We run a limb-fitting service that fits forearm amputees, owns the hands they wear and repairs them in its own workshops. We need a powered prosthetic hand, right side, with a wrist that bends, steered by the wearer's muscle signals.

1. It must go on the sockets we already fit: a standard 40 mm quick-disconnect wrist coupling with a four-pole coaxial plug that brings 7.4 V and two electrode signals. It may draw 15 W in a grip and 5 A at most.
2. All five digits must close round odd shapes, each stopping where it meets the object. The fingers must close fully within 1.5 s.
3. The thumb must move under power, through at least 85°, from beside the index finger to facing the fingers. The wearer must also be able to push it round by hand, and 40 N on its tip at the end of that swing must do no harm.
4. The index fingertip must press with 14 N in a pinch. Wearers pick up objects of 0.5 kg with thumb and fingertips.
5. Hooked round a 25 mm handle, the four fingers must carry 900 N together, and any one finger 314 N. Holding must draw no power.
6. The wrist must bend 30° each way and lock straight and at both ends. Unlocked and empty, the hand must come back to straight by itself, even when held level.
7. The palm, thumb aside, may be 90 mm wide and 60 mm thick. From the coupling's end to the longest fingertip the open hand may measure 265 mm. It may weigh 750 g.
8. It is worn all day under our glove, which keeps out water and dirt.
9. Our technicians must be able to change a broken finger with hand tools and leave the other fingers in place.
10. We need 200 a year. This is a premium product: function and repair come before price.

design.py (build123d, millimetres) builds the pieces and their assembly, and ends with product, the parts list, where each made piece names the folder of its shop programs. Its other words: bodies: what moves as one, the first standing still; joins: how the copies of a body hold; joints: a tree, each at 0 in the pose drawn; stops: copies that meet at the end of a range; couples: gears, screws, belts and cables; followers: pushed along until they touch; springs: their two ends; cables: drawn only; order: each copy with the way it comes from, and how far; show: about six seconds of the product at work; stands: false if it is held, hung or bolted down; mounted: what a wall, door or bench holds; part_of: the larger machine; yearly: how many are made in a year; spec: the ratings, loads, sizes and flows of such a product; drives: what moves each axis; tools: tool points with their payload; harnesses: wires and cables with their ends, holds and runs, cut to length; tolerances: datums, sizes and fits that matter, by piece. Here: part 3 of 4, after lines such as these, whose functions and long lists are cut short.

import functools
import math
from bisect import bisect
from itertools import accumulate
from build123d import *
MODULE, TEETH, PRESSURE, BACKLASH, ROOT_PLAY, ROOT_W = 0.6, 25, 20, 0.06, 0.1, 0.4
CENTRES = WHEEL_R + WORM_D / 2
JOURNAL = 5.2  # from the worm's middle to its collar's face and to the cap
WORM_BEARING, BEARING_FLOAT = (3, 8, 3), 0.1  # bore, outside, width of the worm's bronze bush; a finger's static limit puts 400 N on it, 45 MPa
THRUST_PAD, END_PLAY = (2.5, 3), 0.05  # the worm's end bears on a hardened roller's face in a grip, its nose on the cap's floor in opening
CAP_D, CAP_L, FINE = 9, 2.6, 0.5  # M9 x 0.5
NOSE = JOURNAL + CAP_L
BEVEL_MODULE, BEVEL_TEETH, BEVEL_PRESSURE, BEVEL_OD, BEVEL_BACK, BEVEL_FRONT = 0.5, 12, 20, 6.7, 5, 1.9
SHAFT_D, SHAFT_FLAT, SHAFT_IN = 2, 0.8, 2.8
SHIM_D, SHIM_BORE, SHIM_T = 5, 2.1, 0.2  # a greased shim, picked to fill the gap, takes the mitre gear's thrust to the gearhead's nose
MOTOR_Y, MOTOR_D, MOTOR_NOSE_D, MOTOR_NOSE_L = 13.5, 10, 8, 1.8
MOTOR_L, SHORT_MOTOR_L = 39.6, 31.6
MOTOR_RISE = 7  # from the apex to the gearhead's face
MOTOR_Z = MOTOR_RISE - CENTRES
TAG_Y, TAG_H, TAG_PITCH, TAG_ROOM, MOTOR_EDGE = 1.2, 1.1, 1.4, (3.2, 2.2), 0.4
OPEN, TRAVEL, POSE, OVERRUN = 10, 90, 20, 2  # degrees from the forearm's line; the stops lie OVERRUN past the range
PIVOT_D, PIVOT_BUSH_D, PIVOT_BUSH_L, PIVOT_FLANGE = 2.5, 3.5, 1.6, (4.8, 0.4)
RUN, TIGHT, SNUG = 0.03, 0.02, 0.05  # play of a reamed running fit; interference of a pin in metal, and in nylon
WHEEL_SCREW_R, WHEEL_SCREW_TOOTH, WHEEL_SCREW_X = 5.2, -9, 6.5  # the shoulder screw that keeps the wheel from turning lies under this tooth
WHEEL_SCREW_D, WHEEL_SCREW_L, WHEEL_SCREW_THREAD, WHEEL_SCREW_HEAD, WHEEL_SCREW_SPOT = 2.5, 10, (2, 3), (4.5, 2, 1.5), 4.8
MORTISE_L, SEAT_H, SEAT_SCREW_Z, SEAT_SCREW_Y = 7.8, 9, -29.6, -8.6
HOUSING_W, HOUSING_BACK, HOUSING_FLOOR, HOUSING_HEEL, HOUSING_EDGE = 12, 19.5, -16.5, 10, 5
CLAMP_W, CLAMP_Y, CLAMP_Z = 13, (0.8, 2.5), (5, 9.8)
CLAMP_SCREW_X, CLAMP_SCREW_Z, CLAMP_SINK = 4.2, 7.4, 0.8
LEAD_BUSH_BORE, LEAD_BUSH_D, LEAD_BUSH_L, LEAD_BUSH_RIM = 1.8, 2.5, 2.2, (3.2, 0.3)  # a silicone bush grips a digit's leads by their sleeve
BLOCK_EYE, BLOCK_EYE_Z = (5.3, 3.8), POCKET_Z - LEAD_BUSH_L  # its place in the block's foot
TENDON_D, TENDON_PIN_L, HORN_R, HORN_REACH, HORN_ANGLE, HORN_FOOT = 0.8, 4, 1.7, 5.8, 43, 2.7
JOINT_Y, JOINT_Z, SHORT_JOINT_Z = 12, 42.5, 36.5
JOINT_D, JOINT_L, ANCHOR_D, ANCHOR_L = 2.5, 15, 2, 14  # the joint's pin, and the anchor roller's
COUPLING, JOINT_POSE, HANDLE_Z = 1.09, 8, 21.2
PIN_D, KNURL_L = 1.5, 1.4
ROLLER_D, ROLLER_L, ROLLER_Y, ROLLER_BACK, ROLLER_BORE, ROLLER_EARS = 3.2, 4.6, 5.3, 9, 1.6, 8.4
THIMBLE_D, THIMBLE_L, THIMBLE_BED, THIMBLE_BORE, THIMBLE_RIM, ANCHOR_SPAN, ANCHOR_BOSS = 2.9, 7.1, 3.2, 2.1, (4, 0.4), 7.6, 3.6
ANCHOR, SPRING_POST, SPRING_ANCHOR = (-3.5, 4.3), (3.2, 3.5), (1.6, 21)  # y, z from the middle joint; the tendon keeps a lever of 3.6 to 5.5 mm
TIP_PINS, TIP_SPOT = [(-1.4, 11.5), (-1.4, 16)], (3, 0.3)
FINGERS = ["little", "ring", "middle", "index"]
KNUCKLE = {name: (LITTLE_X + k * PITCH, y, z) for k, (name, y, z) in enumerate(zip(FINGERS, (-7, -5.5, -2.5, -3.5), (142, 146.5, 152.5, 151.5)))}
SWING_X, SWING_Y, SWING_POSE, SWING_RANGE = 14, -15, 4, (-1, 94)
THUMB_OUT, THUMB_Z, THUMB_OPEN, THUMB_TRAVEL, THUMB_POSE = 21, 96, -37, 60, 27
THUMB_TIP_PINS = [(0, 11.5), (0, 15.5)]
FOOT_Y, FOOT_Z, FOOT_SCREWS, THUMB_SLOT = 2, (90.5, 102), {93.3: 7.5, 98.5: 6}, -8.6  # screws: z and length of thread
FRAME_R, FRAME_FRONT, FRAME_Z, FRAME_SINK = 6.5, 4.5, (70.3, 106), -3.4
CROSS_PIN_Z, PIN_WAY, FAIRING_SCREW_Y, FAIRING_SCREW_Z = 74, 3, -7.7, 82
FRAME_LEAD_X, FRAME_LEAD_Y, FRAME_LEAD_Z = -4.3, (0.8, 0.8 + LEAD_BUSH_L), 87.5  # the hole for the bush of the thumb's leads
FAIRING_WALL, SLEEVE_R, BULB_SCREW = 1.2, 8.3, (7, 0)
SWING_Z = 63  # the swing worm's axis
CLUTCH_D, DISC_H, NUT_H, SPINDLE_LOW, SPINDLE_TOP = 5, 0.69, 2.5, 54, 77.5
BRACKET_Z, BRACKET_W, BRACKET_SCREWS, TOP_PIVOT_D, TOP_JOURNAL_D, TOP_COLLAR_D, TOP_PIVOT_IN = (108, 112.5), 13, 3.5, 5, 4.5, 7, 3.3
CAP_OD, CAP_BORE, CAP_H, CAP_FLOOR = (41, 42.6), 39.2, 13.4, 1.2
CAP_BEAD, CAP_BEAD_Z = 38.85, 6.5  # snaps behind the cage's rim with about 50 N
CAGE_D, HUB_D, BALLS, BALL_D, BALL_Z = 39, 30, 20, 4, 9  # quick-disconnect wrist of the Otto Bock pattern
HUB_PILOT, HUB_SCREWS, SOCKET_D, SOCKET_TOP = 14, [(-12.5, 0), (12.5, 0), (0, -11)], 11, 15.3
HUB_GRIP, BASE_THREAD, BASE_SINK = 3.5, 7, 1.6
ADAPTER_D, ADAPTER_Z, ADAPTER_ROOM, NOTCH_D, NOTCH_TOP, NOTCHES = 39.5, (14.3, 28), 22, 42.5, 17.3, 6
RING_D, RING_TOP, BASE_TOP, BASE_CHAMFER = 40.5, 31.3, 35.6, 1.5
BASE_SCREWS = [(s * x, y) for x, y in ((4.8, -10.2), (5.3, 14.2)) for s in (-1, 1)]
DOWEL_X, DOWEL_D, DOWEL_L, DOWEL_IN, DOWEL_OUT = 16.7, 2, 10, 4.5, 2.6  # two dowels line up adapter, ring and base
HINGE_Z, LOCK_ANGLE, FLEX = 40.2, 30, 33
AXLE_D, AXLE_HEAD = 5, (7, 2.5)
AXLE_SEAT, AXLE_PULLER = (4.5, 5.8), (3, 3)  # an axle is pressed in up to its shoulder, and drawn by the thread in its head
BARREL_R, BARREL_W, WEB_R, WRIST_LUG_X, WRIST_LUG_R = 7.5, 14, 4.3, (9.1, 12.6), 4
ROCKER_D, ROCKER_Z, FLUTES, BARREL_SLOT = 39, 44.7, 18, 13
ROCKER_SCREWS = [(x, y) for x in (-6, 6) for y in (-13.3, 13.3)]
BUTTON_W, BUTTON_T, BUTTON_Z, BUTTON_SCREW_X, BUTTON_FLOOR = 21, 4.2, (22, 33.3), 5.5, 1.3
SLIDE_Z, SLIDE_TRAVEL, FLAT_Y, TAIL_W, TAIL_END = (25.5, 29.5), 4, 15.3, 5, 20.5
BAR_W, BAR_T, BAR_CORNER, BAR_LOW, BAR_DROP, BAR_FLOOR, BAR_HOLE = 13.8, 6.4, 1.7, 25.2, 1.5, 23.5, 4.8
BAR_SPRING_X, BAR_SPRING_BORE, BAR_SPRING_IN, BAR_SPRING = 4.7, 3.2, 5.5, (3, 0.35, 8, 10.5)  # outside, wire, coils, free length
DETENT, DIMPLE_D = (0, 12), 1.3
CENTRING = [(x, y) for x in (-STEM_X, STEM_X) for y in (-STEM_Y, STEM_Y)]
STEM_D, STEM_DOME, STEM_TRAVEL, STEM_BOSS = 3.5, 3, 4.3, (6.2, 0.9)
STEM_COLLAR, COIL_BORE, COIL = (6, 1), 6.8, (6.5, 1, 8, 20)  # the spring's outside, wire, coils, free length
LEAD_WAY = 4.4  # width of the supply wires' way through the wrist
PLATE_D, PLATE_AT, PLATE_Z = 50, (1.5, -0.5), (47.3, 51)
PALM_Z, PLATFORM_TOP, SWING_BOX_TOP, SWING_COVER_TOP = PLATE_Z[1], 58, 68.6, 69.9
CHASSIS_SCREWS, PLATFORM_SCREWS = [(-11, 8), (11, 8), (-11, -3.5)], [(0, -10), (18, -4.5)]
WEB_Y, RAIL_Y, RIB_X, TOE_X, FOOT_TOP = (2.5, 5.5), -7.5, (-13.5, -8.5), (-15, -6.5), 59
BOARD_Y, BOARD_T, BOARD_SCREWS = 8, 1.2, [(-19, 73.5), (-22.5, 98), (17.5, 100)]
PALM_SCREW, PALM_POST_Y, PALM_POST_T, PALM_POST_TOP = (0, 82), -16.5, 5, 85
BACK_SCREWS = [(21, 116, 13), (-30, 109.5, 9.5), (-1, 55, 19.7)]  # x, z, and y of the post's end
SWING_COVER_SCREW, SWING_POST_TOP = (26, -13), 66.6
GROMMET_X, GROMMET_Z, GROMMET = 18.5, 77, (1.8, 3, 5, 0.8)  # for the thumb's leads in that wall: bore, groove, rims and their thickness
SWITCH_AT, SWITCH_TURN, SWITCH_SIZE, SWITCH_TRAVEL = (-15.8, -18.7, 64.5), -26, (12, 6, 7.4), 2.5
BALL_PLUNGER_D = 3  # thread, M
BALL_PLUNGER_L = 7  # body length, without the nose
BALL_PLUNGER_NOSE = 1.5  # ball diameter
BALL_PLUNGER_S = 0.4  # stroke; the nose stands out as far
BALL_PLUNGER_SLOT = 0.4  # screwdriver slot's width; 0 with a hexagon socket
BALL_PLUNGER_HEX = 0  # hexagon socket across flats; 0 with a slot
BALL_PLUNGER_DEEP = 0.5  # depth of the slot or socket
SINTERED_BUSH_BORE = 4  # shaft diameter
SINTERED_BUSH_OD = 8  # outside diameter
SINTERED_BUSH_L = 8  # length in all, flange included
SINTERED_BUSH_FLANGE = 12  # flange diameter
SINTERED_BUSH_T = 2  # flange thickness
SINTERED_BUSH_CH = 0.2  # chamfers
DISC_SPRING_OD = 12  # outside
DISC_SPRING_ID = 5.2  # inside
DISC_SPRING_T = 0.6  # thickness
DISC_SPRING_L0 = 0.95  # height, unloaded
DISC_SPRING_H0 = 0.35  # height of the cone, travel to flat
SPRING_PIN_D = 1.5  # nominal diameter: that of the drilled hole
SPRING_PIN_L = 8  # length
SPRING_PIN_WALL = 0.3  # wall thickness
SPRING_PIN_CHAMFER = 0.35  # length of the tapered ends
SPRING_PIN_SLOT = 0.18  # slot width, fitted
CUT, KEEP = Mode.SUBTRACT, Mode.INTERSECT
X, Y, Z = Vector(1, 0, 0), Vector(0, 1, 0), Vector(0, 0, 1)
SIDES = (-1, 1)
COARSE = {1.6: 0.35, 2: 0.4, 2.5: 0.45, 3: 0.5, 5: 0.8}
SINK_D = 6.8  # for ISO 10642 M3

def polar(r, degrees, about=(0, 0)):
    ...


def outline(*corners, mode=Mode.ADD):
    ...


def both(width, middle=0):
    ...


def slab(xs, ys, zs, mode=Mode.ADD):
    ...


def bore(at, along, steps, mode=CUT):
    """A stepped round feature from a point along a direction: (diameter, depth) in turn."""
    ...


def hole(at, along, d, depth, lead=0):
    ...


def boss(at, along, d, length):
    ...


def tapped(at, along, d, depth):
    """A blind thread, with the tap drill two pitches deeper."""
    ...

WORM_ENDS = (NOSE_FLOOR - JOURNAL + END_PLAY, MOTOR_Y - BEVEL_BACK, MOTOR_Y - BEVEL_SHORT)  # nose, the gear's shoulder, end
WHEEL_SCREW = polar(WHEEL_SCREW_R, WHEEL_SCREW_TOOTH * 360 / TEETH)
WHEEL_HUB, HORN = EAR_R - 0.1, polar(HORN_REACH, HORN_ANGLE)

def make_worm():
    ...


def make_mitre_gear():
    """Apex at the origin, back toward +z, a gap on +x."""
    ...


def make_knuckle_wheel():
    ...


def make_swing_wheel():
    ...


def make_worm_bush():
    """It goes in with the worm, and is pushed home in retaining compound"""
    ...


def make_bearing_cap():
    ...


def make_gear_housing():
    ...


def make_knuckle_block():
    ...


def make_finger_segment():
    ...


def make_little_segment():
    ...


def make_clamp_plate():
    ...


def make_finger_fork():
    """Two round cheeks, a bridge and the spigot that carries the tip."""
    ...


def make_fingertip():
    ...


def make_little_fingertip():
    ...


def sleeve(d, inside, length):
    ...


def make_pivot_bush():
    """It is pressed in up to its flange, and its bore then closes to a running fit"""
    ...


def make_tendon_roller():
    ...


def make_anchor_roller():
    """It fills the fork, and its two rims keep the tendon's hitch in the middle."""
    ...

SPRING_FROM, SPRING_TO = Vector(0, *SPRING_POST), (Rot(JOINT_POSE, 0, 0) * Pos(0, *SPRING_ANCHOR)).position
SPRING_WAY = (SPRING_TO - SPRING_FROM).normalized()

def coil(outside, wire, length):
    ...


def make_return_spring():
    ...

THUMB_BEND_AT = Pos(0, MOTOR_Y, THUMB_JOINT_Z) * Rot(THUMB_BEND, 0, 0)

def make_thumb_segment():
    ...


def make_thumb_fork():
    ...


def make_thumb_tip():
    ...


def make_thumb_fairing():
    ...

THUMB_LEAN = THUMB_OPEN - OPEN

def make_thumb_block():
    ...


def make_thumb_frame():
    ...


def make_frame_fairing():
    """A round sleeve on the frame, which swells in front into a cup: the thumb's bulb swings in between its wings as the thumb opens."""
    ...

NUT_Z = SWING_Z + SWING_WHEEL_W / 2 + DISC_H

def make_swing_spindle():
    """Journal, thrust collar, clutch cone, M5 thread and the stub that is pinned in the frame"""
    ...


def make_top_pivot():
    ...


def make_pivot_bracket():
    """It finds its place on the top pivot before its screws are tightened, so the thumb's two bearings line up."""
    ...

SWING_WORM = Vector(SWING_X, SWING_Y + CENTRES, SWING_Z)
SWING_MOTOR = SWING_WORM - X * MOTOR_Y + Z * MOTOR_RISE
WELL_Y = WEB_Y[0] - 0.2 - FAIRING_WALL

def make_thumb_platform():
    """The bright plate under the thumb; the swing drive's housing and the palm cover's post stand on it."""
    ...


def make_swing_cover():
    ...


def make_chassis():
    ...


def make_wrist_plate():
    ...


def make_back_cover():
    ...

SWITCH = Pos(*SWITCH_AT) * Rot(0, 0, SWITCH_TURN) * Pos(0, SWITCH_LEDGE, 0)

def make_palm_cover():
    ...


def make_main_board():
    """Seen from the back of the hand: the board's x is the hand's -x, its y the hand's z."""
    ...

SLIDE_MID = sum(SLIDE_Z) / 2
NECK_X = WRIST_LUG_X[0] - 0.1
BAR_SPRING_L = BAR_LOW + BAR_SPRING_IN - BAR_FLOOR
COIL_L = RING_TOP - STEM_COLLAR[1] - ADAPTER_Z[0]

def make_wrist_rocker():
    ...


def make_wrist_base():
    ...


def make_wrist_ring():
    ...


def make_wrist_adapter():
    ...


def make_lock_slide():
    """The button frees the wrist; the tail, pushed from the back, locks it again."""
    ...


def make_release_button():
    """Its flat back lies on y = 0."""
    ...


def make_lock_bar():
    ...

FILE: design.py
def make_wrist_axle():
    """Its shoulder lies on z = 0."""
    (seat, length), (head, high), journal = AXLE_SEAT, AXLE_HEAD, WRIST_LUG_X[1] + 0.2 - NECK_X
    with BuildPart() as axle:
        bore((0, 0, 0), Z, [(seat - 0.6, -length), (seat + TIGHT, 0.3 - length), (seat + TIGHT, 0), (AXLE_D - RUN, 0), (AXLE_D - RUN, journal), (head, journal),
                            (head, journal + high - 0.4), (head - 0.8, journal + high)], Mode.ADD)
        tapped((0, 0, journal + high), -Z, *AXLE_PULLER)
    return axle.part


def make_centring_plunger():
    """The collar's top, which stops under the base, lies on z = 0."""
    r, top, (collar, thick) = STEM_D / 2 - RUN, ROCKER_Z - RING_TOP, STEM_COLLAR
    rim = (r, top - STEM_DOME + math.sqrt(STEM_DOME ** 2 - r ** 2))
    with BuildPart() as plunger:
        with BuildSketch(Plane.XZ):
            with BuildLine():
                Polyline((0, top), (0, -thick), (collar / 2, -thick), (collar / 2, 0), (r, 0), rim)
                RadiusArc(rim, (0, top), -STEM_DOME)
            make_face()
        revolve(axis=Axis.Z)
    return plunger.part


def make_centring_spring():
    return coil(*COIL[:2], COIL_L)


def make_lock_spring():
    return coil(*BAR_SPRING[:2], BAR_SPRING_L)


def make_transport_cap():
    with BuildPart() as cap:
        with BuildSketch(Plane.XZ):
            outline((0, 0), (CAP_OD[0] / 2, 0, 1), (CAP_OD[1] / 2, CAP_H), (CAGE_D / 2 + 0.6, CAP_H), (CAP_BORE / 2, CAP_H - 1.5), (CAP_BORE / 2, CAP_BEAD_Z + 1),
                    (CAP_BEAD / 2, CAP_BEAD_Z), (CAP_BORE / 2, CAP_BEAD_Z - 1), (CAP_BORE / 2, CAP_FLOOR, 0.5), (0, CAP_FLOOR))
        revolve(axis=Axis.Z)
    return cap.part


# ---------------------------------------------------------------- bought parts
def make_coupling_cage():
    with BuildPart() as cage:
        with BuildSketch(Plane.XZ):
            outline((HUB_D / 2 + 0.03, 3), (CAGE_D / 2, 3), (CAGE_D / 2, 6), (18, 6), (18, 13.3), (HUB_D / 2 + 0.03, 13.3))
        revolve(axis=Axis.Z)
        with Locations((0, 0, BALL_Z)), PolarLocations((CAGE_D - BALL_D) / 2 - 0.1, BALLS, 9):
            Sphere(BALL_D / 2, rotation=(0, 90, 0))
    return cage.part


def make_coupling_hub():
    top, pilot = ADAPTER_Z[0], HUB_PILOT / 2 - 0.03
    with BuildPart() as hub:
        with BuildSketch(Plane.XZ):
            outline((SOCKET_D / 2, 1.6), (17, 1.6), (17, 2.95), (HUB_D / 2, 2.95), (HUB_D / 2, 13.35), (19, 13.35), (19, top), (pilot, top), (pilot, SOCKET_TOP), (SOCKET_D / 2, SOCKET_TOP))
        revolve(axis=Axis.Z)
        for x, y in HUB_SCREWS:
            hole((x, y, top), -Z, 2.5, 6)
    return hub.part


def make_coaxial_socket():
    with BuildPart() as socket:
        with BuildSketch(Plane.XZ):
            outline((4, 2), (SOCKET_D / 2, 2), (SOCKET_D / 2, SOCKET_TOP - 1), (0, SOCKET_TOP - 1), (0, 12), (2, 12), (2, 9), (3, 9), (3, 5.5), (4, 5.5))
        revolve(axis=Axis.Z)
        with Locations((0, 0, SOCKET_TOP - 0.5)), GridLocations(1.8, 0, 4, 1):
            Box(1, 0.4, 1)
    return socket.part


def make_wrist_grommet():
    with BuildPart() as grommet:
        bore((0, 0, 0), Z, [(7, -1), (7, 0), (LEAD_WAY + 0.1, 0), (LEAD_WAY + 0.1, 2.5), (LEAD_WAY - 0.5, 3)], Mode.ADD)
        Hole(1.4)
    return grommet.part


def make_thumb_grommet():
    inside, groove, rim, thick = GROMMET
    with BuildPart() as grommet:
        bore((0, 0, 0), Z, [(rim - 1, -thick), (rim, 0), (groove + 0.1, 0), (groove + 0.1, FAIRING_WALL), (rim, FAIRING_WALL), (rim - 1, FAIRING_WALL + thick)], Mode.ADD)
        Hole(inside / 2)
    return grommet.part


def make_lead_bush():
    (rim, thick), d = LEAD_BUSH_RIM, LEAD_BUSH_D + 0.1
    with BuildPart() as bush:
        bore((0, 0, 0), Z, [(rim, -thick), (rim, 0), (d, 0), (d, LEAD_BUSH_L), (d - 0.3, LEAD_BUSH_L + thick)], Mode.ADD)
        Hole(LEAD_BUSH_BORE / 2)
    return bush.part


def gearmotor(length):
    with BuildPart() as motor:
        with BuildSketch(Plane.XZ):
            outline((1.02, -MOTOR_NOSE_L), (MOTOR_NOSE_D / 2, -MOTOR_NOSE_L), (MOTOR_NOSE_D / 2, 0), (MOTOR_D / 2, 0), (MOTOR_D / 2, 15.7), (4.8, 15.9), (MOTOR_D / 2, 16.1),
                    (MOTOR_D / 2, length - MOTOR_EDGE), (MOTOR_D / 2 - MOTOR_EDGE, length), (0, length), (0, 5), (1.02, 5))
        revolve(axis=Axis.Z)
        with Locations((0, TAG_Y + 0.15, length + 0.8)), GridLocations(TAG_PITCH, 0, 2, 1):
            Box(0.9, 0.3, 1.6)
    return motor.part


def make_gearmotor_shaft():
    seat = BEVEL_BACK - MOTOR_RISE
    with BuildPart() as shaft:
        boss((0, 0, seat - SHAFT_IN), Z, SHAFT_D, SHAFT_IN - seat + 4.95)
        slab((SHAFT_FLAT, 2), both(4), (seat - SHAFT_IN, seat), CUT)
    return shaft.part


def make_thrust_shim():
    return sleeve(SHIM_D, SHIM_BORE, SHIM_T)


def make_sintered_bush_bush():
    with BuildPart() as bush:
        Cylinder(SINTERED_BUSH_OD / 2, SINTERED_BUSH_L, align=(Align.CENTER, Align.CENTER, Align.MIN))
        Cylinder(SINTERED_BUSH_FLANGE / 2, SINTERED_BUSH_T, align=(Align.CENTER, Align.CENTER, Align.MIN))
        Cylinder(SINTERED_BUSH_BORE / 2, 3 * SINTERED_BUSH_L, mode=Mode.SUBTRACT)
        rims = bush.edges().filter_by(GeomType.CIRCLE).group_by(Axis.Z)
        chamfer(rims[0] + rims[-1], SINTERED_BUSH_CH)
    return bush.part


def make_disc_spring_disc():
    with BuildPart() as disc:
        with BuildSketch(Plane.XZ):  # the cone's section; T is measured upright, so that L0 = H0 + T
            Polygon((DISC_SPRING_OD / 2, 0), (DISC_SPRING_OD / 2, DISC_SPRING_T), (DISC_SPRING_ID / 2, DISC_SPRING_L0), (DISC_SPRING_ID / 2, DISC_SPRING_H0), align=None)
            fillet(vertices(), 0.12 * DISC_SPRING_T)
        revolve(axis=Axis.Z)
    return disc.part


def make_clutch_nut():
    with BuildPart() as nut:
        with BuildSketch():
            RegularPolygon(4, 6, major_radius=False)
            Circle(CLUTCH_D / 2, mode=CUT)
        extrude(amount=NUT_H)
    return nut.part


def make_switch_body():
    wide, deep, high = SWITCH_SIZE
    with BuildPart() as switch:
        slab(both(wide), (0, deep), both(high))
        slab(both(4.6 + SWITCH_TRAVEL), (0, 2), both(4.7), CUT)
        with Locations([(x, deep + 0.75, 0) for x in (-2.5, 0, 2.5)]):
            Box(0.8, 1.5, 0.4)
    return switch.part


def make_switch_knob():
    with BuildPart() as knob:
        slab(both(4.6), (-2, 1.95), both(4.6))
        with Locations([(x, -2, 0) for x in (-1.2, 0, 1.2)]):
            Box(0.5, 0.6, 5, mode=CUT)
    return knob.part


def make_ball_plunger_body():
    r = BALL_PLUNGER_NOSE / 2
    lip = 0.12 * r
    mouth = math.sqrt(r * r - max(0, r - BALL_PLUNGER_S - lip) ** 2) + 0.02
    with BuildPart() as body:
        with Locations((0, 0, -BALL_PLUNGER_L / 2)):
            Cylinder(BALL_PLUNGER_D / 2, BALL_PLUNGER_L)
        chamfer(body.edges().filter_by(GeomType.CIRCLE), 0.08 * BALL_PLUNGER_D)
        with Locations((0, 0, -lip / 2)):
            Cylinder(mouth, lip, mode=Mode.SUBTRACT)  # rolled in, keeps the ball
        with Locations((0, 0, -lip - 0.3 * BALL_PLUNGER_L)):
            Cylinder(r + 0.05, 0.6 * BALL_PLUNGER_L, mode=Mode.SUBTRACT)  # room for the spring
        if BALL_PLUNGER_SLOT:
            with Locations((0, 0, BALL_PLUNGER_DEEP / 2 - BALL_PLUNGER_L)):
                Box(2 * BALL_PLUNGER_D, BALL_PLUNGER_SLOT, BALL_PLUNGER_DEEP, mode=Mode.SUBTRACT)
        else:
            with BuildSketch(Plane.XY.offset(-BALL_PLUNGER_L)):
                RegularPolygon(BALL_PLUNGER_HEX / 2, 6, major_radius=False)
            extrude(amount=BALL_PLUNGER_DEEP, mode=Mode.SUBTRACT)
    return body.part


def make_ball_plunger_ball():
    with BuildPart() as ball:
        with Locations((0, 0, BALL_PLUNGER_S - BALL_PLUNGER_NOSE / 2)):
            Sphere(BALL_PLUNGER_NOSE / 2)
    return ball.part


def make_spring_pin_pin():
    with BuildPart() as pin:
        with Locations((0, 0, -SPRING_PIN_L / 2)):
            Cylinder(SPRING_PIN_D / 2, SPRING_PIN_L)
            chamfer(pin.edges().filter_by(GeomType.CIRCLE), SPRING_PIN_CHAMFER, 0.5 * SPRING_PIN_WALL)
            Cylinder(SPRING_PIN_D / 2 - SPRING_PIN_WALL, SPRING_PIN_L, mode=Mode.SUBTRACT)
        with Locations((0, -SPRING_PIN_D / 2, -SPRING_PIN_L / 2)):
            Box(SPRING_PIN_SLOT, SPRING_PIN_D, SPRING_PIN_L, mode=Mode.SUBTRACT)
    return pin.part


def dowel(d, length):
    with BuildPart() as pin:
        Cylinder(d / 2, length, align=(Align.CENTER, Align.CENTER, Align.MIN))
        chamfer(pin.edges().filter_by(GeomType.CIRCLE), d / 10)
    return pin.part


def knurled_pin(d, length):
    """The straight knurl's crests stand 0.05 proud and are drawn flush"""
    with BuildPart() as pin:
        add(dowel(d, length))
        with BuildSketch(Plane.XY.offset(length)):
            with PolarLocations(d / 2, 10):
                RegularPolygon(d / 14, 4)
        extrude(amount=-KNURL_L, mode=CUT)
    return pin.part


HEADS = {("ISO7380", 3): (5.7, 1.65, 2), ("ISO7380", 2.5): (4.7, 1.4, 1.5), ("ISO4762", 2.5): (4.5, 2.5, 2), ("ISO4762", 1.6): (3, 1.6, 1.5),
         ("ISO7045", 2): (4, 1.6, 0), ("ISO7045", 1.6): (3.2, 1.3, 0), ("ISO10642", 3): (6.72, 0, 2)}  # across, high, key


def screw(standard, d, length):
    wide, high, key = HEADS[standard, d]
    r, edge = wide / 2, 0.12 * d
    head = {"ISO7380": [(d / 2, 0), (r, 0), (r, 0.25), (0.7 * r, high, r * 0.7), (0, high)], "ISO4762": [(d / 2, 0), (r, 0), (r, high, d / 10), (0, high)],
            "ISO7045": [(d / 2, 0), (r, 0), (r, high, 0.6 * high), (0, high)], "ISO10642": [(d / 2, d / 2 - r), (r, 0), (0, 0)]}[standard]
    with BuildPart() as part:
        with BuildSketch(Plane.XZ):
            outline((0, -length), (d / 2 - edge, -length), (d / 2, edge - length), *head)
        revolve(axis=Axis.Z)
        with BuildSketch(Plane.XY.offset(high)):
            if key:
                RegularPolygon(key / 2, 6, major_radius=False)
            else:
                Rectangle(d, d / 4)
                Rectangle(d / 4, d)
        extrude(amount=-0.4 * d, mode=CUT)
    return part.part

def make_wheel_screw():
    (wide, high, key), (d, length), shoulder = WHEEL_SCREW_HEAD, WHEEL_SCREW_THREAD, WHEEL_SCREW_D - 0.01
    end = WHEEL_SCREW_L + length
    with BuildPart() as part:
        bore((0, 0, 0), -Z, [(wide - 0.6, -high), (wide, 0.3 - high), (wide, 0), (shoulder, 0), (shoulder, WHEEL_SCREW_L - 0.2), (d, WHEEL_SCREW_L), (d, end - 0.2), (d - 0.4, end)], Mode.ADD)
        with BuildSketch(Plane.XY.offset(high)):
            RegularPolygon(key / 2, 6, major_radius=False)
        extrude(amount=-1.2, mode=CUT)
    return part.part


# ---------------------------------------------------------------- places
DIGITS = FINGERS + ["thumb"]
DRIVES = DIGITS + ["swing"]
FRAME = Pos(SWING_X, SWING_Y, 0) * Rot(0, 0, 180 + SWING_POSE)
THUMB_BLOCK = FRAME * Pos(0, THUMB_OUT, THUMB_Z)
BLOCK = {name: Pos(*KNUCKLE[name]) for name in FINGERS} | {"thumb": THUMB_BLOCK * Rot(THUMB_LEAN, 0, 0)}
BENT = {name: POSE for name in FINGERS} | {"thumb": OPEN + THUMB_POSE}
DIGIT = {name: BLOCK[name] * Rot(BENT[name], 0, 0) for name in DIGITS}
LENGTH = {name: SHORT_JOINT_Z if name == "little" else JOINT_Z for name in FINGERS}
MIDDLE = {name: DIGIT[name] * Pos(0, JOINT_Y, LENGTH[name]) for name in FINGERS}
TIP = {name: MIDDLE[name] * Rot(JOINT_POSE, 0, 0) for name in FINGERS} | {"thumb": DIGIT["thumb"] * THUMB_BEND_AT}
ROLLER = {name: DIGIT[name] * Pos(0, ROLLER_Y, LENGTH[name] - ROLLER_BACK) for name in FINGERS}
LEAD_BUSH = {name: BLOCK[name] * Pos(*BLOCK_EYE, BLOCK_EYE_Z) for name in FINGERS} | {"thumb": FRAME * Pos(FRAME_LEAD_X, FRAME_LEAD_Y[1], FRAME_LEAD_Z) * Rot(90, 0, 0)}
SIDEWAYS = Plane.YZ.location
BOARD = Plane((0, BOARD_Y, 0), x_dir=-X, z_dir=Y).location
SHORT = ["little", "swing"]  # the axes with the short motor

# Each worm stands turned so that its groove takes the wheel's tooth, and each gearhead's shaft so that the mitre gears mesh.
WORM_TURN = {name: (BENT[name] - 90) * TEETH % 360 for name in DIGITS} | {"swing": 270}
WORM_AXIS = {name: DIGIT[name] * Plane((0, 0, -CENTRES), x_dir=Z, z_dir=Y).location for name in DIGITS} | {"swing": Plane(SWING_WORM, x_dir=Z, z_dir=-X).location}
WORM = {name: WORM_AXIS[name] * Rot(0, 0, WORM_TURN[name]) for name in DRIVES}
MOTOR = {name: DIGIT[name] * Pos(0, MOTOR_Y, MOTOR_Z) for name in DIGITS} | {"swing": Pos(SWING_MOTOR) * Rot(0, 0, 90)}
SHAFT = {name: MOTOR[name] * Rot(0, 0, WORM_TURN[name] + 180 / BEVEL_TEETH) for name in DRIVES}


def facing(at, out):
    """The place of a screw whose head looks along out."""
    return Plane(Vector(at), z_dir=out).location


def crosswise(y, z, length):
    return Pos(-length / 2, y, z) * SIDEWAYS


def point(place, *at):
    return [round(v, 3) for v in (place * Pos(*at)).position] if at else [round(v, 3) for v in place.position]


def way(place, direction):
    return [round(v, 5) for v in (place * Pos(direction)).position - place.position]


if __name__ == "__main__":
    block, wheel, housing, worm, mitre, cap = make_knuckle_block(), make_knuckle_wheel(), make_gear_housing(), make_worm(), make_mitre_gear(), make_bearing_cap()
    segment, clamp, fork, tip, spring = make_finger_segment(), make_clamp_plate(), make_finger_fork(), make_fingertip(), make_return_spring()
    roller, thimble, bush, worm_bush, wheel_screw = make_tendon_roller(), make_anchor_roller(), make_pivot_bush(), make_worm_bush(), make_wheel_screw()
    axle, plunger, centring_spring, lock_spring = make_wrist_axle(), make_centring_plunger(), make_centring_spring(), make_lock_spring()
    motor, short_motor, shaft, shim, lead_bush = gearmotor(MOTOR_L), gearmotor(SHORT_MOTOR_L), make_gearmotor_shaft(), make_thrust_shim(), make_lead_bush()
    screw, dowel, knurled_pin = map(functools.cache, (screw, dowel, knurled_pin))
    button = Pos(0, -FLAT_Y - SLIDE_TRAVEL, 0)
    sunk = (SINK_D - HEADS["ISO10642", 3][0]) / 2
    assembly = Compound(children=[
        make_coupling_cage(),  # Coupling cage-1
        make_transport_cap(),  # Transport cap-1
        make_coupling_hub(),  # Coupling hub-1
        make_coaxial_socket(),  # Coaxial socket-1
        make_wrist_adapter(),  # Wrist adapter-1
        Pos(0, 0, ADAPTER_ROOM) * make_wrist_grommet(),  # Wrist grommet-1
        *[Pos(x, y, ADAPTER_Z[0] + HUB_GRIP) * screw("ISO4762", 2.5, 8) for x, y in HUB_SCREWS],  # Hub screw
        Pos(*DETENT, SLIDE_Z[0] - 0.05) * make_ball_plunger_body(),  # Detent plunger-1
        Pos(*DETENT, SLIDE_Z[0] - 0.05) * make_ball_plunger_ball(),  # Detent ball-1
        make_lock_slide(),  # Lock slide-1
        button * make_release_button(),  # Release button-1
        *[button * facing((s * BUTTON_SCREW_X, -BUTTON_FLOOR, SLIDE_MID), -Y) * screw("ISO4762", 1.6, 4) for s in SIDES],  # Button screw
        make_lock_bar(),  # Lock bar-1
        *[Pos(s * BAR_SPRING_X, 0, BAR_FLOOR) * lock_spring for s in SIDES],  # Lock spring
        *[Pos(s * DOWEL_X, 0, ADAPTER_Z[1] - DOWEL_IN) * dowel(DOWEL_D, DOWEL_L) for s in SIDES],  # Wrist dowel
        make_wrist_ring(),  # Wrist ring-1
        make_wrist_base(),  # Wrist base-1
        *[Pos(x, y, BASE_TOP - BASE_SINK - sunk) * screw("ISO10642", 3, 12) for x, y in BASE_SCREWS],  # Base screw
        *[Pos(x, y, ADAPTER_Z[0]) * centring_spring for x, y in CENTRING],  # Centring spring
        *[Pos(x, y, RING_TOP) * plunger for x, y in CENTRING],  # Centring plunger
        *[facing((s * NECK_X, 0, HINGE_Z), X * s) * axle for s in SIDES],  # Wrist axle
        make_wrist_rocker(),  # Wrist rocker-1
        *[facing((x, y, ROCKER_Z + sunk), -Z) * screw("ISO10642", 3, 6) for x, y in ROCKER_SCREWS],  # Rocker screw
        make_wrist_plate(),  # Wrist plate-1
        *[facing((x, y, PLATE_Z[0] + sunk), -Z) * screw("ISO10642", 3, 8) for x, y in CHASSIS_SCREWS + PLATFORM_SCREWS],  # Plate screw
        make_chassis(),  # Chassis-1
        BOARD * make_main_board(),  # Main board-1
        *[facing((x, BOARD_Y + BOARD_T, z), Y) * screw("ISO7045", 2, 6) for x, z in BOARD_SCREWS],  # Board screw
        make_back_cover(),  # Back cover-1
        *[facing((x, y + 1.4, z), Y) * screw("ISO7045", 2, 6) for x, z, y in BACK_SCREWS],  # Cover screw
        make_swing_cover(),  # Swing cover-1
        facing((GROMMET_X, WELL_Y, GROMMET_Z), Y) * make_thumb_grommet(),  # Thumb grommet-1
        Pos(*SWING_COVER_SCREW, SWING_POST_TOP + 1.5) * screw("ISO7045", 2, 6),  # Cover screw-4
        make_palm_cover(),  # Palm cover-1
        facing((PALM_SCREW[0], PALM_POST_Y - 2, PALM_SCREW[1]), -Y) * screw("ISO4762", 2.5, 6),  # Palm screw-1
        SWITCH * make_switch_body(),  # Power switch-1
        SWITCH * Pos(SWITCH_TRAVEL / 2, 0, 0) * make_switch_knob(),  # Switch knob-1
        make_thumb_platform(),  # Thumb platform-1
        FRAME * Pos(0, 0, PALM_Z) * make_sintered_bush_bush(),  # Swing bush-1
        FRAME * make_swing_spindle(),  # Swing spindle-1
        Pos(SWING_X, SWING_Y, SWING_Z) * Rot(0, 0, 90) * make_swing_wheel(),  # Swing wheel-1
        FRAME * Pos(0, 0, NUT_Z - DISC_H) * make_disc_spring_disc(),  # Clutch disc spring-1
        FRAME * Pos(0, 0, NUT_Z) * make_clutch_nut(),  # Clutch nut-1
        FRAME * make_thumb_frame(),  # Thumb frame-1
        FRAME * facing((0, SPRING_PIN_L / 2, CROSS_PIN_Z), Y) * make_spring_pin_pin(),  # Spindle pin-1
        FRAME * Pos(0, 0, FRAME_Z[1]) * make_top_pivot(),  # Top pivot-1
        make_pivot_bracket(),  # Pivot bracket-1
        *[facing((SWING_X + s * BRACKET_SCREWS, WEB_Y[1], sum(BRACKET_Z) / 2), Y) * screw("ISO7380", 2.5, 8) for s in SIDES],  # Bracket screw
        FRAME * make_frame_fairing(),  # Frame fairing-1
        FRAME * facing((0, FAIRING_SCREW_Y, FAIRING_SCREW_Z), -Y) * screw("ISO7045", 2, 6),  # Cover screw-5
        THUMB_BLOCK * make_thumb_block(),  # Thumb block-1
        *[FRAME * facing((0, FRAME_SINK, z), -Y) * screw("ISO4762", 2.5, 10) for z in FOOT_SCREWS],  # Thumb screw
        *[BLOCK[n] * block for n in FINGERS],  # Knuckle block
        *[BLOCK[n] * facing((0, SEAT_SCREW_Y, SEAT_SCREW_Z), -Y) * screw("ISO7380", 3, 10) for n in FINGERS],  # Knuckle screw
        *[LEAD_BUSH[n] * lead_bush for n in DIGITS],  # Lead bush
        *[BLOCK[n] * SIDEWAYS * wheel for n in DIGITS],  # Knuckle wheel
        *[BLOCK[n] * facing((WHEEL_SCREW_X, *WHEEL_SCREW), X) * wheel_screw for n in DIGITS],  # Wheel screw
        *[BLOCK[n] * crosswise(*HORN, TENDON_PIN_L) * knurled_pin(PIN_D, TENDON_PIN_L) for n in FINGERS],  # Tendon pin
        *[BLOCK[n] * crosswise(0, 0, HOUSING_W) * dowel(PIVOT_D, HOUSING_W) for n in DIGITS],  # Knuckle pin
        *[DIGIT[n] * housing for n in DIGITS],  # Gear housing
        *[DIGIT[n] * facing((s * HOUSING_W / 2, 0, 0), X * s) * bush for n in DIGITS for s in SIDES],  # Pivot bush
        *[WORM[n] * worm for n in DRIVES],  # Worm
        *[WORM[n] * Pos(0, 0, MOTOR_Y) * Rot(180, 0, 0) * mitre for n in DRIVES],  # Mitre gear
        *[SHAFT[n] * Pos(0, 0, -MOTOR_RISE) * mitre for n in DRIVES],  # Mitre gear
        *[SHAFT[n] * Pos(0, 0, -MOTOR_NOSE_L - SHIM_T / 2) * shim for n in DRIVES],  # Thrust shim
        *[WORM_AXIS[n] * Pos(0, 0, JOURNAL + BEARING_FLOAT) * worm_bush for n in DRIVES],  # Worm bush
        *[WORM_AXIS[n] * Pos(0, 0, WORM_ENDS[2]) * dowel(*THRUST_PAD) for n in DRIVES],  # Thrust pad
        *[WORM_AXIS[n] * Pos(0, 0, -JOURNAL) * Rot(0, 0, 90) * cap for n in DRIVES],  # Bearing cap
        *[MOTOR[n] * motor for n in DRIVES if n not in SHORT],  # Gearmotor
        *[SHAFT[n] * shaft for n in DRIVES if n not in SHORT],  # Gearmotor shaft
        *[MOTOR[n] * short_motor for n in SHORT],  # Short gearmotor
        *[SHAFT[n] * shaft for n in SHORT],  # Short gearmotor shaft
        DIGIT["little"] * make_little_segment(),  # Little finger segment-1
        *[DIGIT[n] * segment for n in FINGERS[1:]],  # Finger segment
        DIGIT["thumb"] * make_thumb_segment(),  # Thumb segment-1
        DIGIT["thumb"] * make_thumb_fairing(),  # Thumb fairing-1
        *[DIGIT["thumb"] * facing((s * (HOUSING_W / 2 + 1.4), *BULB_SCREW), X * s) * screw("ISO4762", 1.6, 4) for s in SIDES],  # Fairing screw
        *[DIGIT[n] * clamp for n in DIGITS],  # Clamp plate
        *[DIGIT[n] * facing((s * CLAMP_SCREW_X, CLAMP_Y[0] + CLAMP_SINK, CLAMP_SCREW_Z), -Y) * screw("ISO7045", 1.6, 8) for n in DIGITS for s in SIDES],  # Clamp screw
        *[ROLLER[n] * SIDEWAYS * roller for n in FINGERS],  # Tendon roller
        *[ROLLER[n] * crosswise(0, 0, 8) * knurled_pin(PIN_D, 8) for n in FINGERS],  # Roller pin
        *[MIDDLE[n] * crosswise(*SPRING_POST, 10) * knurled_pin(PIN_D, 10) for n in FINGERS],  # Hook pin
        *[MIDDLE[n] * facing(SPRING_FROM - SPRING_WAY * PIN_D / 2, SPRING_WAY) * spring for n in FINGERS],  # Return spring
        *[TIP[n] * fork for n in FINGERS],  # Finger fork
        TIP["thumb"] * make_thumb_fork(),  # Thumb fork-1
        *[TIP[n] * crosswise(0, 0, JOINT_L) * knurled_pin(JOINT_D, JOINT_L) for n in DIGITS],  # Joint pin
        *[TIP[n] * Pos(0, *ANCHOR) * SIDEWAYS * thimble for n in FINGERS],  # Anchor roller
        *[TIP[n] * crosswise(*ANCHOR, ANCHOR_L) * knurled_pin(ANCHOR_D, ANCHOR_L) for n in FINGERS],  # Anchor pin
        *[TIP[n] * crosswise(*SPRING_ANCHOR, 6) * knurled_pin(PIN_D, 6) for n in FINGERS],  # Outer hook pin
        TIP["little"] * make_little_fingertip(),  # Little fingertip-1
        *[TIP[n] * tip for n in ("ring", "middle")],  # Fingertip
        TIP["index"] * tip,  # Index fingertip-1
        TIP["thumb"] * make_thumb_tip(),  # Thumb tip-1
        *[TIP[n] * crosswise(y, z, 10) * knurled_pin(PIN_D, 10) for n in DIGITS for y, z in (THUMB_TIP_PINS if n == "thumb" else TIP_PINS)],  # Tip pin
    ])


# ---------------------------------------------------------------- product
def made(folder, material, finish, **more):
    return {"folder": folder, "material": material, "finish": finish, **more}


def bought(name, material, finish, grams, **more):
    return {"bought": name, "material": material, "finish": finish, "grams": grams, **more}


def thread(male, d, pitch, start, end):
    return {"male": male, "d": d, "pitch": pitch, "from": list(start), "to": list(end)}


BRONZE, HARDENING, ACETAL, ANODISED = "phosphor bronze", "stainless steel 420", "acetal (POM)", "#1f201e anodised aluminium"
ALLOY, STAINLESS, SPRING_STAINLESS, BLACK, STEEL = "aluminium 7075-T6", "stainless steel 303", "stainless steel 304", "#232422 plastic", "stainless steel"
GEARMOTOR = "coreless DC gear motor 10 x 24, 4.5 V 1.5 W, 2900 rpm/V, with 64:1 planetary gearbox, 0.054 N m, and suppression capacitor"
SHORT_GEARMOTOR = "coreless DC gear motor 10 x 16, 4.5 V 0.75 W, 2900 rpm/V, with 64:1 planetary gearbox, 0.035 N m, and suppression capacitor"
QUICK_WRIST = "prosthetic quick-disconnect wrist coupling 40 mm with ball cage and index ratchet"
SLIDE_SWITCH = "panel slide switch SPDT 12 x 7.4, 2.5 mm travel, 30 V 0.2 A"
PLUNGER = "ball plunger M3 x 7, slot, steel, 1.5 to 3 N"
MOTOR_THREAD = [thread(True, MOTOR_NOSE_D, FINE, (0, 0, 0), (0, 0, -MOTOR_NOSE_L))]

pieces = {
    "Chassis": made("chassis", ALLOY, "aluminium"),
    "Wrist plate": made("wrist_plate", ALLOY, "aluminium"),
    "Thumb platform": made("thumb_platform", ALLOY, "aluminium", threads=[thread(False, CAP_D, FINE, SWING_WORM + X * NOSE, SWING_WORM + X * (JOURNAL - 1))]),
    "Pivot bracket": made("pivot_bracket", ALLOY, "aluminium"),
    "Thumb frame": made("thumb_frame", ALLOY, ANODISED),
    "Thumb block": made("thumb_block", ALLOY, "aluminium"),
    "Knuckle block": made("knuckle_block", ALLOY, "aluminium"),
    "Gear housing": made("gear_housing", ALLOY, ANODISED, threads=[thread(False, CAP_D, FINE, (0, -NOSE, -CENTRES), (0, 1 - JOURNAL, -CENTRES))]),
    "Clamp plate": made("clamp_plate", ALLOY, ANODISED),
    "Wrist adapter": made("wrist_adapter", ALLOY, ANODISED),
    "Wrist rocker": made("wrist_rocker", HARDENING, STEEL),
    "Wrist base": made("wrist_base", ALLOY, "nickel"),
    "Wrist ring": made("wrist_ring", STAINLESS, STEEL),
    "Lock slide": made("lock_slide", HARDENING, STEEL),
    "Release button": made("release_button", STAINLESS, STEEL),
    "Lock bar": made("lock_bar", HARDENING, STEEL),
    "Wrist axle": made("wrist_axle", HARDENING, STEEL),
    "Centring plunger": made("centring_plunger", HARDENING, STEEL),
    "Centring spring": made("centring_spring", "spring steel", "steel"),
    "Lock spring": made("lock_spring", SPRING_STAINLESS, STEEL),
    "Return spring": made("return_spring", SPRING_STAINLESS, STEEL),
    "Worm": made("worm", HARDENING, "steel"),
    "Mitre gear": made("mitre_gear", HARDENING, "steel"),
    "Knuckle wheel": made("knuckle_wheel", BRONZE, "bronze"),
    "Swing wheel": made("swing_wheel", BRONZE, "bronze"),
    "Bearing cap": made("bearing_cap", BRONZE, "bronze", threads=[thread(True, CAP_D, FINE, (0, 0, 0), (0, 0, -CAP_L))]),
    "Worm bush": made("worm_bush", BRONZE, "bronze"),
    "Pivot bush": made("pivot_bush", BRONZE, "bronze"),
    "Swing spindle": made("swing_spindle", STAINLESS, STEEL),
    "Top pivot": made("top_pivot", STAINLESS, STEEL),
    "Tendon roller": made("tendon_roller", ACETAL, "white plastic"),
    "Anchor roller": made("anchor_roller", STAINLESS, STEEL),
    "Transport cap": made("transport_cap", "HDPE", "#c9d0dc translucent plastic"),
    "Finger segment": made("finger_segment", "PA12", BLACK),
    "Little finger segment": made("little_segment", "PA12", BLACK),
    "Thumb segment": made("thumb_segment", "PA12", BLACK),
    "Finger fork": made("finger_fork", "PA12", BLACK),
    "Thumb fork": made("thumb_fork", "PA12", BLACK),
    "Fingertip": made("fingertip", "PA12", BLACK),
    "Index fingertip": made("fingertip", "PA12", "#ddd6b8 plastic"),
    "Little fingertip": made("little_fingertip", "PA12", BLACK),
    "Thumb tip": made("thumb_tip", "PA12", BLACK),
    "Thumb fairing": made("thumb_fairing", "PA12", BLACK),
    "Frame fairing": made("frame_fairing", "PA12", BLACK),
    "Swing cover": made("swing_cover", "PA12", "#30322f plastic"),
    "Palm cover": made("palm_cover", "PA12", "#30322f plastic"),
    "Back cover": made("back_cover", "PA12", "#30322f plastic"),
    "Main board": made("main_board", "FR4", "green"),
    "Gearmotor": bought(GEARMOTOR, "steel", "blackened steel", 16.5, threads=MOTOR_THREAD),
    "Gearmotor shaft": bought(GEARMOTOR, "steel", "steel", 0.3),
    "Short gearmotor": bought(SHORT_GEARMOTOR, "steel", "blackened steel", 14.2, threads=MOTOR_THREAD),
    "Short gearmotor shaft": bought(SHORT_GEARMOTOR, "steel", "steel", 0.3),
    "Thrust pad": bought("cylindrical roller 2.5 x 3, ground ends, 60 HRC", "bearing steel 100Cr6", "steel", 0.11),
    "Thrust shim": bought("shim ring 2.1 x 5 x 0.2, hard rolled", SPRING_STAINLESS, STEEL, 0.025),
    "Knuckle pin": bought("hardened dowel pin 2.5 m6 x 12, stainless steel C1, ISO 8734", HARDENING, STEEL, 0.46),
    "Wheel screw": bought("precision shoulder screw 2.5 x 10, M2 x 3, hexagon socket, hardened", "stainless steel 416", STEEL, 0.7,
                          threads=[thread(True, 2, COARSE[2], (0, 0, -WHEEL_SCREW_L), (0, 0, -WHEEL_SCREW_L - WHEEL_SCREW_THREAD[1]))]),
    "Swing bush": bought("flanged sintered bronze bush 4 x 8 x 8, flange 12 x 2", "sintered bronze SINT-A50, oil-soaked", "bronze", 2.8),
    "Clutch disc spring": bought("disc spring DIN 2093, 12 x 5.2 x 0.6, 506 N", "spring steel 51CrV4", "blackened steel", 0.43, flexible=True),
    "Spindle pin": bought("slotted spring pin ISO 8752 1.5 x 8, heavy duty, 1.58 kN", "spring steel", "oiled spring steel", 0.066, flexible=True),
    "Coupling cage": bought(QUICK_WRIST, STEEL, STEEL, 24),
    "Coupling hub": bought(QUICK_WRIST, STEEL, STEEL, 52, threads=[thread(False, SOCKET_D, FINE, (0, 0, 1.6), (0, 0, SOCKET_TOP)),
                           *[thread(False, 2.5, COARSE[2.5], (x, y, ADAPTER_Z[0]), (x, y, ADAPTER_Z[0] - 6)) for x, y in HUB_SCREWS]]),
    "Coaxial socket": bought("prosthetic coaxial wrist socket, 4 poles, 7.4 V 5 A, M11 x 0.5", "PBT", "black plastic", 3,
                             threads=[thread(True, SOCKET_D, FINE, (0, 0, 2), (0, 0, SOCKET_TOP - 1))]),
    "Wrist grommet": bought("silicone sleeve grommet 2.8 x 4.5 x 4", "silicone", "black rubber", 0.07),
    "Thumb grommet": bought("silicone grommet 1.8 x 3 x 5, for a wall of 1.2", "silicone", "black rubber", 0.04),
    "Lead bush": bought("silicone sleeve grommet 1.8 x 2.6 x 2.8", "silicone", "black rubber", 0.01),
    "Power switch": bought(SLIDE_SWITCH, "PA6", "black plastic", 0.9),
    "Switch knob": bought(SLIDE_SWITCH, "pom", "black plastic", 0.1),
    "Detent plunger": bought(PLUNGER, "mild steel", "blackened steel", 0.29, threads=[thread(True, 3, COARSE[3], (0, 0, 0), (0, 0, -7))]),
    "Detent ball": bought(PLUNGER, "hardened steel", "hardened steel", 0.014),
    **{name: {"bought": size, "finish": "blackened steel" if "4762 M1.6" in size else STEEL} for size, names in {
        "ISO7380 M3x10": ["Knuckle screw"], "ISO7380 M2.5x8": ["Bracket screw"], "ISO4762 M2.5x8": ["Hub screw"], "ISO4762 M2.5x6": ["Palm screw"], "ISO4762 M2.5x10": ["Thumb screw"],
        "ISO4762 M1.6x4": ["Button screw", "Fairing screw"], "ISO7045 M1.6x8": ["Clamp screw"], "ISO7045 M2x6": ["Board screw", "Cover screw"],
        "ISO10642 M3x12": ["Base screw"], "ISO10642 M3x8": ["Plate screw"], "ISO10642 M3x6": ["Rocker screw"], "ISO4035 M5": ["Clutch nut"],
        "ISO2338 2x10": ["Wrist dowel"]}.items() for name in names},
    **{name: bought(f"knurled pin {d:g} x {length}, hardened, straight knurl at one end", HARDENING, STEEL, round(0.006 * d * d * length, 2)) for name, d, length in (
        ("Joint pin", JOINT_D, JOINT_L), ("Anchor pin", ANCHOR_D, ANCHOR_L), ("Hook pin", PIN_D, 10), ("Outer hook pin", PIN_D, 6), ("Tip pin", PIN_D, 10),
        ("Roller pin", PIN_D, 8), ("Tendon pin", PIN_D, TENDON_PIN_L))},
}


def copies(piece, *numbers):
    return [f"{piece}-{k}" for k in numbers]


def each(piece, count):
    return copies(piece, *range(1, count + 1))


def of(name, *kinds):
    """The copies of these pieces that belong to one digit or to the swing."""
    k = DRIVES.index(name) + 1
    motor = f"Short gearmotor{{}}-{SHORT.index(name) + 1}" if name in SHORT else f"Gearmotor{{}}-{k - 1}"
    special = {"motor": [motor.format("")], "shaft": [motor.format(" shaft")], "pinion": copies("Mitre gear", len(DRIVES) + k),
               "block": ["Thumb block-1" if name == "thumb" else f"Knuckle block-{k}"], "fork": ["Thumb fork-1" if name == "thumb" else f"Finger fork-{k}"],
               "segment": [{"little": "Little finger segment-1", "thumb": "Thumb segment-1"}.get(name, f"Finger segment-{k - 1}")],
               "tip": [{"little": "Little fingertip-1", "index": "Index fingertip-1", "thumb": "Thumb tip-1"}.get(name, f"Fingertip-{k - 1}")],
               **{pair: copies(pair, 2 * k - 1, 2 * k) for pair in ("Clamp screw", "Tip pin", "Pivot bush")}}
    return [copy for kind in kinds for copy in special.get(kind, copies(kind, k))]


def put(what, direction=None, travel=15):
    step = {"put": [what] if isinstance(what, str) else what}
    return step if direction is None else step | {"from": list(direction), "travel": travel}


def hinge(name, on, moves, place, axis, **more):
    return {"name": name, "type": "hinge", "on": on, "moves": moves, "at": point(place), "axis": way(place, axis), **more}


def slide(name, on, moves, place, axis, limits, **more):
    return hinge(name, on, moves, place, axis, range=limits, **more) | {"type": "slide"}


bodies = {
    "socket": ["Coupling cage-1", "Transport cap-1"],
    "wrist": ["Coupling hub-1", "Coaxial socket-1", "Wrist adapter-1", "Wrist grommet-1", "Detent plunger-1", "Wrist ring-1", "Wrist base-1", *each("Hub screw", 3), *each("Base screw", 4),
              *each("Wrist dowel", 2), *each("Lock spring", 2), *each("Centring spring", 4)],
    "lock slide": ["Lock slide-1", "Release button-1", *each("Button screw", 2)],
    "lock bar": ["Lock bar-1"],
    **{f"plunger {k}": [copy] for k, copy in enumerate(each("Centring plunger", 4), 1)},
    "detent ball": ["Detent ball-1"],
    "palm": ["Chassis-1", "Wrist plate-1", "Wrist rocker-1", "Thumb platform-1", "Swing bush-1", "Pivot bracket-1", "Main board-1", "Back cover-1", "Palm cover-1", "Swing cover-1",
             "Thumb grommet-1", "Power switch-1", "Palm screw-1", *each("Wrist axle", 2), *each("Rocker screw", 4), *each("Plate screw", 5), *each("Board screw", 3), *each("Cover screw", 4),
             *each("Bracket screw", 2), *each("Knuckle screw", 4)],
    "switch knob": ["Switch knob-1"],
    "thumb frame": ["Thumb frame-1", "Swing spindle-1", "Swing wheel-1", "Clutch nut-1", "Spindle pin-1", "Top pivot-1", "Frame fairing-1", "Cover screw-5",
                    "Clutch disc spring-1", *each("Thumb screw", 2)],
}
joints = [
    hinge("wrist rotation", "socket", "wrist", Pos(0, 0, BALL_Z), Z, holds_by=["Coupling cage-1", "Coupling hub-1"]),  # by the coupling's own ratchet
    slide("wrist lock", "wrist", "lock slide", Pos(0, 0, SLIDE_MID), Y, [0, SLIDE_TRAVEL], holds_by=["Detent ball-1", "Lock slide-1"]),
    slide("lock bar", "wrist", "lock bar", Pos(0, 0, RING_TOP), Z, [-BAR_DROP, 0]),
    *[slide(f"plunger {k}", "wrist", f"plunger {k}", Pos(*at, BASE_TOP), Z, [-STEM_TRAVEL, 0]) for k, at in enumerate(CENTRING, 1)],
    slide("detent", "wrist", "detent ball", Pos(*DETENT, SLIDE_Z[0]), -Z, [0, 0.4]),
    hinge("wrist flexion", "wrist", "palm", Pos(0, 0, HINGE_Z), X, range=[-FLEX, FLEX], after={"wrist lock": SLIDE_TRAVEL}, holds_by=["Lock bar-1", "Wrist rocker-1"]),
    slide("power switch", "palm", "switch knob", SWITCH, -X, [0, SWITCH_TRAVEL], holds_by=["Power switch-1", "Switch knob-1"]),
    hinge("thumb swing", "palm", "thumb frame", FRAME * Pos(0, 0, PLATFORM_TOP), Z, range=list(SWING_RANGE)),
]
stops = [{"joint": "wrist lock", "at": 0, "between": ["Lock slide-1", "Wrist adapter-1"]}, {"joint": "wrist lock", "at": SLIDE_TRAVEL, "between": ["Release button-1", "Wrist ring-1"]},
         *[{"joint": "wrist flexion", "at": s * FLEX, "between": ["Wrist rocker-1", "Wrist base-1"]} for s in SIDES]]
joins = [["Transport cap-1", "Coupling cage-1", "snap"], ["Swing bush-1", "Thumb platform-1", "press"], ["Top pivot-1", "Thumb frame-1", "press"],
         ["Spindle pin-1", "Thumb frame-1", "press"], ["Spindle pin-1", "Swing spindle-1", "press"], ["Power switch-1", "Palm cover-1", "snap"], ["Thumb grommet-1", "Swing cover-1", "press"],
         ["Coaxial socket-1", "Coupling hub-1", "glue"], ["Clutch nut-1", "Swing spindle-1", "glue"], ["Detent plunger-1", "Wrist adapter-1", "glue"],  # thread lock, once set
         ["Wrist grommet-1", "Wrist adapter-1", "press"], *[[axle, "Wrist rocker-1", "press"] for axle in each("Wrist axle", 2)],
         *[[pin, "Wrist adapter-1", "press"] for pin in each("Wrist dowel", 2)]]
springs = [*[{"copy": f"Centring spring-{k}", "from": ["wrist", [*at, ADAPTER_Z[0]]], "to": [f"plunger {k}", [*at, ADAPTER_Z[0] + COIL_L]]} for k, at in enumerate(CENTRING, 1)],
           *[{"copy": f"Lock spring-{k}", "from": ["wrist", [s * BAR_SPRING_X, 0, BAR_FLOOR]], "to": ["lock bar", [s * BAR_SPRING_X, 0, BAR_FLOOR + BAR_SPRING_L]]}
             for k, s in enumerate(SIDES, 1)]]
couples, drives, tendons, groups, drive_steps = [], [], [], [], {}

for name in DRIVES:
    swing, axis = name == "swing", WORM_AXIS[name]
    carrier, joint = ("palm", "thumb swing") if swing else (name, f"{name} knuckle")
    housing, wheel = ("Thumb platform-1", "Swing wheel-1") if swing else of(name, "Gear housing", "Knuckle wheel")
    bodies.setdefault(carrier, [] if swing else [housing]).extend(of(name, "motor", "Bearing cap", "Worm bush", "Thrust pad"))
    bodies[f"{name} worm"] = of(name, "Worm", "Mitre gear")
    bodies[f"{name} motor shaft"] = of(name, "shaft", "Thrust shim", "pinion")
    if not swing:
        parent = "thumb frame" if name == "thumb" else "palm"
        bodies[parent] += of(name, "block", "Knuckle wheel", "Wheel screw", "Knuckle pin", "Lead bush")
        start = OPEN - BENT[name]
        joints.append(hinge(joint, parent, name, BLOCK[name], X, range=[start, start + (THUMB_TRAVEL if name == "thumb" else TRAVEL)]))
    joints += [hinge(f"{name} worm", carrier, f"{name} worm", axis, Z), hinge(f"{name} motor", carrier, f"{name} motor shaft", MOTOR[name], Z)]
    couples += [{"follows": f"{name} worm", "drive": joint, "ratio": -TEETH if swing else TEETH, "between": [*of(name, "Worm"), wheel]},
                {"follows": f"{name} motor", "drive": f"{name} worm", "ratio": 1, "between": of(name, "pinion", "Mitre gear")}]
    # Rated: the gearhead's continuous torque x 25 x 0.38. Peak: at the current limit, where the gearhead carries 0.15 N m, the index finger's 0.17, of the 0.2 that it bears briefly.
    # Speed: 7.4 V x 2900 rpm/V / 1600, in strokes of a second.
    rated, peak = {"little": (0.33, 0.75), "index": (0.5, 1.6), "swing": (0.33, 0.52)}.get(name, (0.5, 1.4))
    drives.append({"joint": joint, "by": of(name, "motor", "shaft"), "rated": rated, "peak": peak, "speed": 80})
    joins += [[*of(name, "Mitre gear", "Worm"), "glue"], [*of(name, "pinion", "shaft"), "glue"], [*of(name, "Worm bush"), housing, "glue"],
              [*of(name, "Thrust pad"), housing, "glue"], [*of(name, "Bearing cap"), housing, "glue"],  # the cap sets the end play and is thread-locked
              [*of(name, "motor"), housing, "glue"]]  # so is the gearhead, against its own torque
    groups += [{"group": f"{name} worm", "steps": [put(of(name, "Worm")), put(of(name, "Worm bush"), way(axis, Z)), put(of(name, "Mitre gear"), way(axis, Z))]},
               {"group": f"{name} motor", "steps": [put(of(name, "motor", "shaft")), *[put(copy, way(MOTOR[name], -Z)) for copy in of(name, "Thrust shim", "pinion")]]}]
    drive_steps[name] = [put(housing), put(of(name, "Thrust pad"), way(axis, -Z), 35), put(f"@{name} worm", way(axis, -Z), 35), put(of(name, "Bearing cap"), way(axis, -Z)),
                         put(f"@{name} motor", way(MOTOR[name], Z), 25)]

for name in DIGITS:
    root, end, thumb = DIGIT[name], TIP[name], name == "thumb"
    side, palmward, out = way(root, X), way(root, -Y), way(root, Z)
    bodies[name] += of(name, "segment", "Clamp plate", "Clamp screw", "Pivot bush")
    distal = of(name, "fork", "tip", "Joint pin", "Tip pin")
    joins += [[*of(name, "Knuckle pin", "block"), "press"], [*of(name, "Joint pin", "fork"), "press"],
              *[[pin, piece, "press"] for pin in of(name, "Tip pin") for piece in of(name, "segment" if thumb else "fork", "tip")]]
    joins += [[bush, *of(name, "Gear housing"), "press"] for bush in of(name, "Pivot bush")]
    joins.append([*of(name, "Lead bush"), "Thumb frame-1" if thumb else of(name, "block")[0], "press"])
    anchor = [] if thumb else [put(of(name, "Tendon pin"), side), put(of(name, "Lead bush"), -Z)]
    groups.append({"group": f"{name} block", "steps": [put(of(name, "block")), put(of(name, "Knuckle wheel"), way(FRAME, Y) if thumb else Z, 20), put(of(name, "Wheel screw"), side, 20), *anchor]})
    meshing = [way(root, Vector(0, -0.6, 1.4)), way(root, Vector(0, -35, 35)) if thumb else [0, -50, 0]]
    first, *rest = drive_steps[name]
    steps = [first, *[put(bush, way(root, X * s)) for bush, s in zip(of(name, "Pivot bush"), SIDES)], *rest, {"put": [f"@{name} block"], "path": meshing},
             put(of(name, "Knuckle pin"), side), put(of(name, "segment"), out, 40), put(of(name, "Clamp plate"), palmward), put(of(name, "Clamp screw"), palmward, 20)]
    if thumb:
        bodies[name] += [*distal, "Thumb fairing-1", *each("Fairing screw", 2)]
        steps += [put(of(name, "fork"), way(end, Z), 25), put(of(name, "Joint pin"), side), put("Thumb fairing-1", way(root, -Z), 30),
                  put("Fairing screw-1", way(root, -X)), put("Fairing screw-2", side)]
    else:
        tip = f"{name} tip"
        bodies[name] += of(name, "Tendon roller", "Roller pin", "Hook pin")
        bodies[tip] = distal + of(name, "Anchor pin", "Anchor roller", "Outer hook pin", "Return spring")
        bodies["palm"] += of(name, "Tendon pin")
        joins += [[*of(name, pin, piece), "press"] for pin, piece in (
            ("Tendon pin", "Knuckle wheel"), ("Roller pin", "segment"), ("Hook pin", "segment"), ("Anchor pin", "fork"), ("Outer hook pin", "fork"))]
        joints.append(hinge(f"{name} middle joint", name, tip, MIDDLE[name], X, range=[round(COUPLING * (OPEN - POSE + t), 1) for t in (0, TRAVEL)]))
        couples.append({"follows": f"{name} middle joint", "drive": f"{name} knuckle", "ratio": COUPLING, "cable": True})  # the tendon follows this within 2 degrees
        springs.append({"copy": of(name, "Return spring")[0], "from": [name, point(MIDDLE[name], *(SPRING_FROM - SPRING_WAY * PIN_D / 2))],
                        "to": [tip, point(MIDDLE[name], *(SPRING_TO + SPRING_WAY * PIN_D / 2))]})
        eye, hitch, under = (PIN_D + TENDON_D) / 2, (THIMBLE_D + TENDON_D) / 2, (ROLLER_D + TENDON_D) / 2
        for s in SIDES:  # the loop's two strands: round the tendon pin, free through the segment, under the white roller and round the steel one
            x = s * TENDON_D / 2
            tendons.append({"d": TENDON_D, "finish": "grey fabric", "through": [
                *[["palm", point(BLOCK[name], 0, *polar(eye, 290 + s * a, HORN)), way(BLOCK[name], Vector(0, *polar(s, 20 + s * a)))] for a in (0, 95)],
                [name, point(root, x, HORN_REACH - 0.1, CLAMP_SCREW_Z), out], [name, point(ROLLER[name], x, under, 0), out],
                *[[tip, point(end, x * (1 + k * 2 / 3), *polar(hitch, 90 * k, ANCHOR)), way(end, Vector(0, *polar(1, 90 * k + 90)))] for k in range(4)]]})
        steps += [put(of(name, "Tendon roller"), palmward), put(of(name, "Roller pin"), side), put(of(name, "Hook pin"), side), put(of(name, "fork"), way(end, Z)),
                  put(of(name, "Joint pin"), side), put(of(name, "Anchor roller"), way(end, -Y)), put(of(name, "Anchor pin"), side),
                  put(of(name, "Outer hook pin"), side), put(of(name, "Return spring"), way(MIDDLE[name], SPRING_WAY.cross(X)))]
    groups.append({"group": name, "steps": steps + [put(of(name, "tip"), way(end, Z), 20), put(of(name, "Tip pin"), side)]})

behind = way(FRAME, -Y)
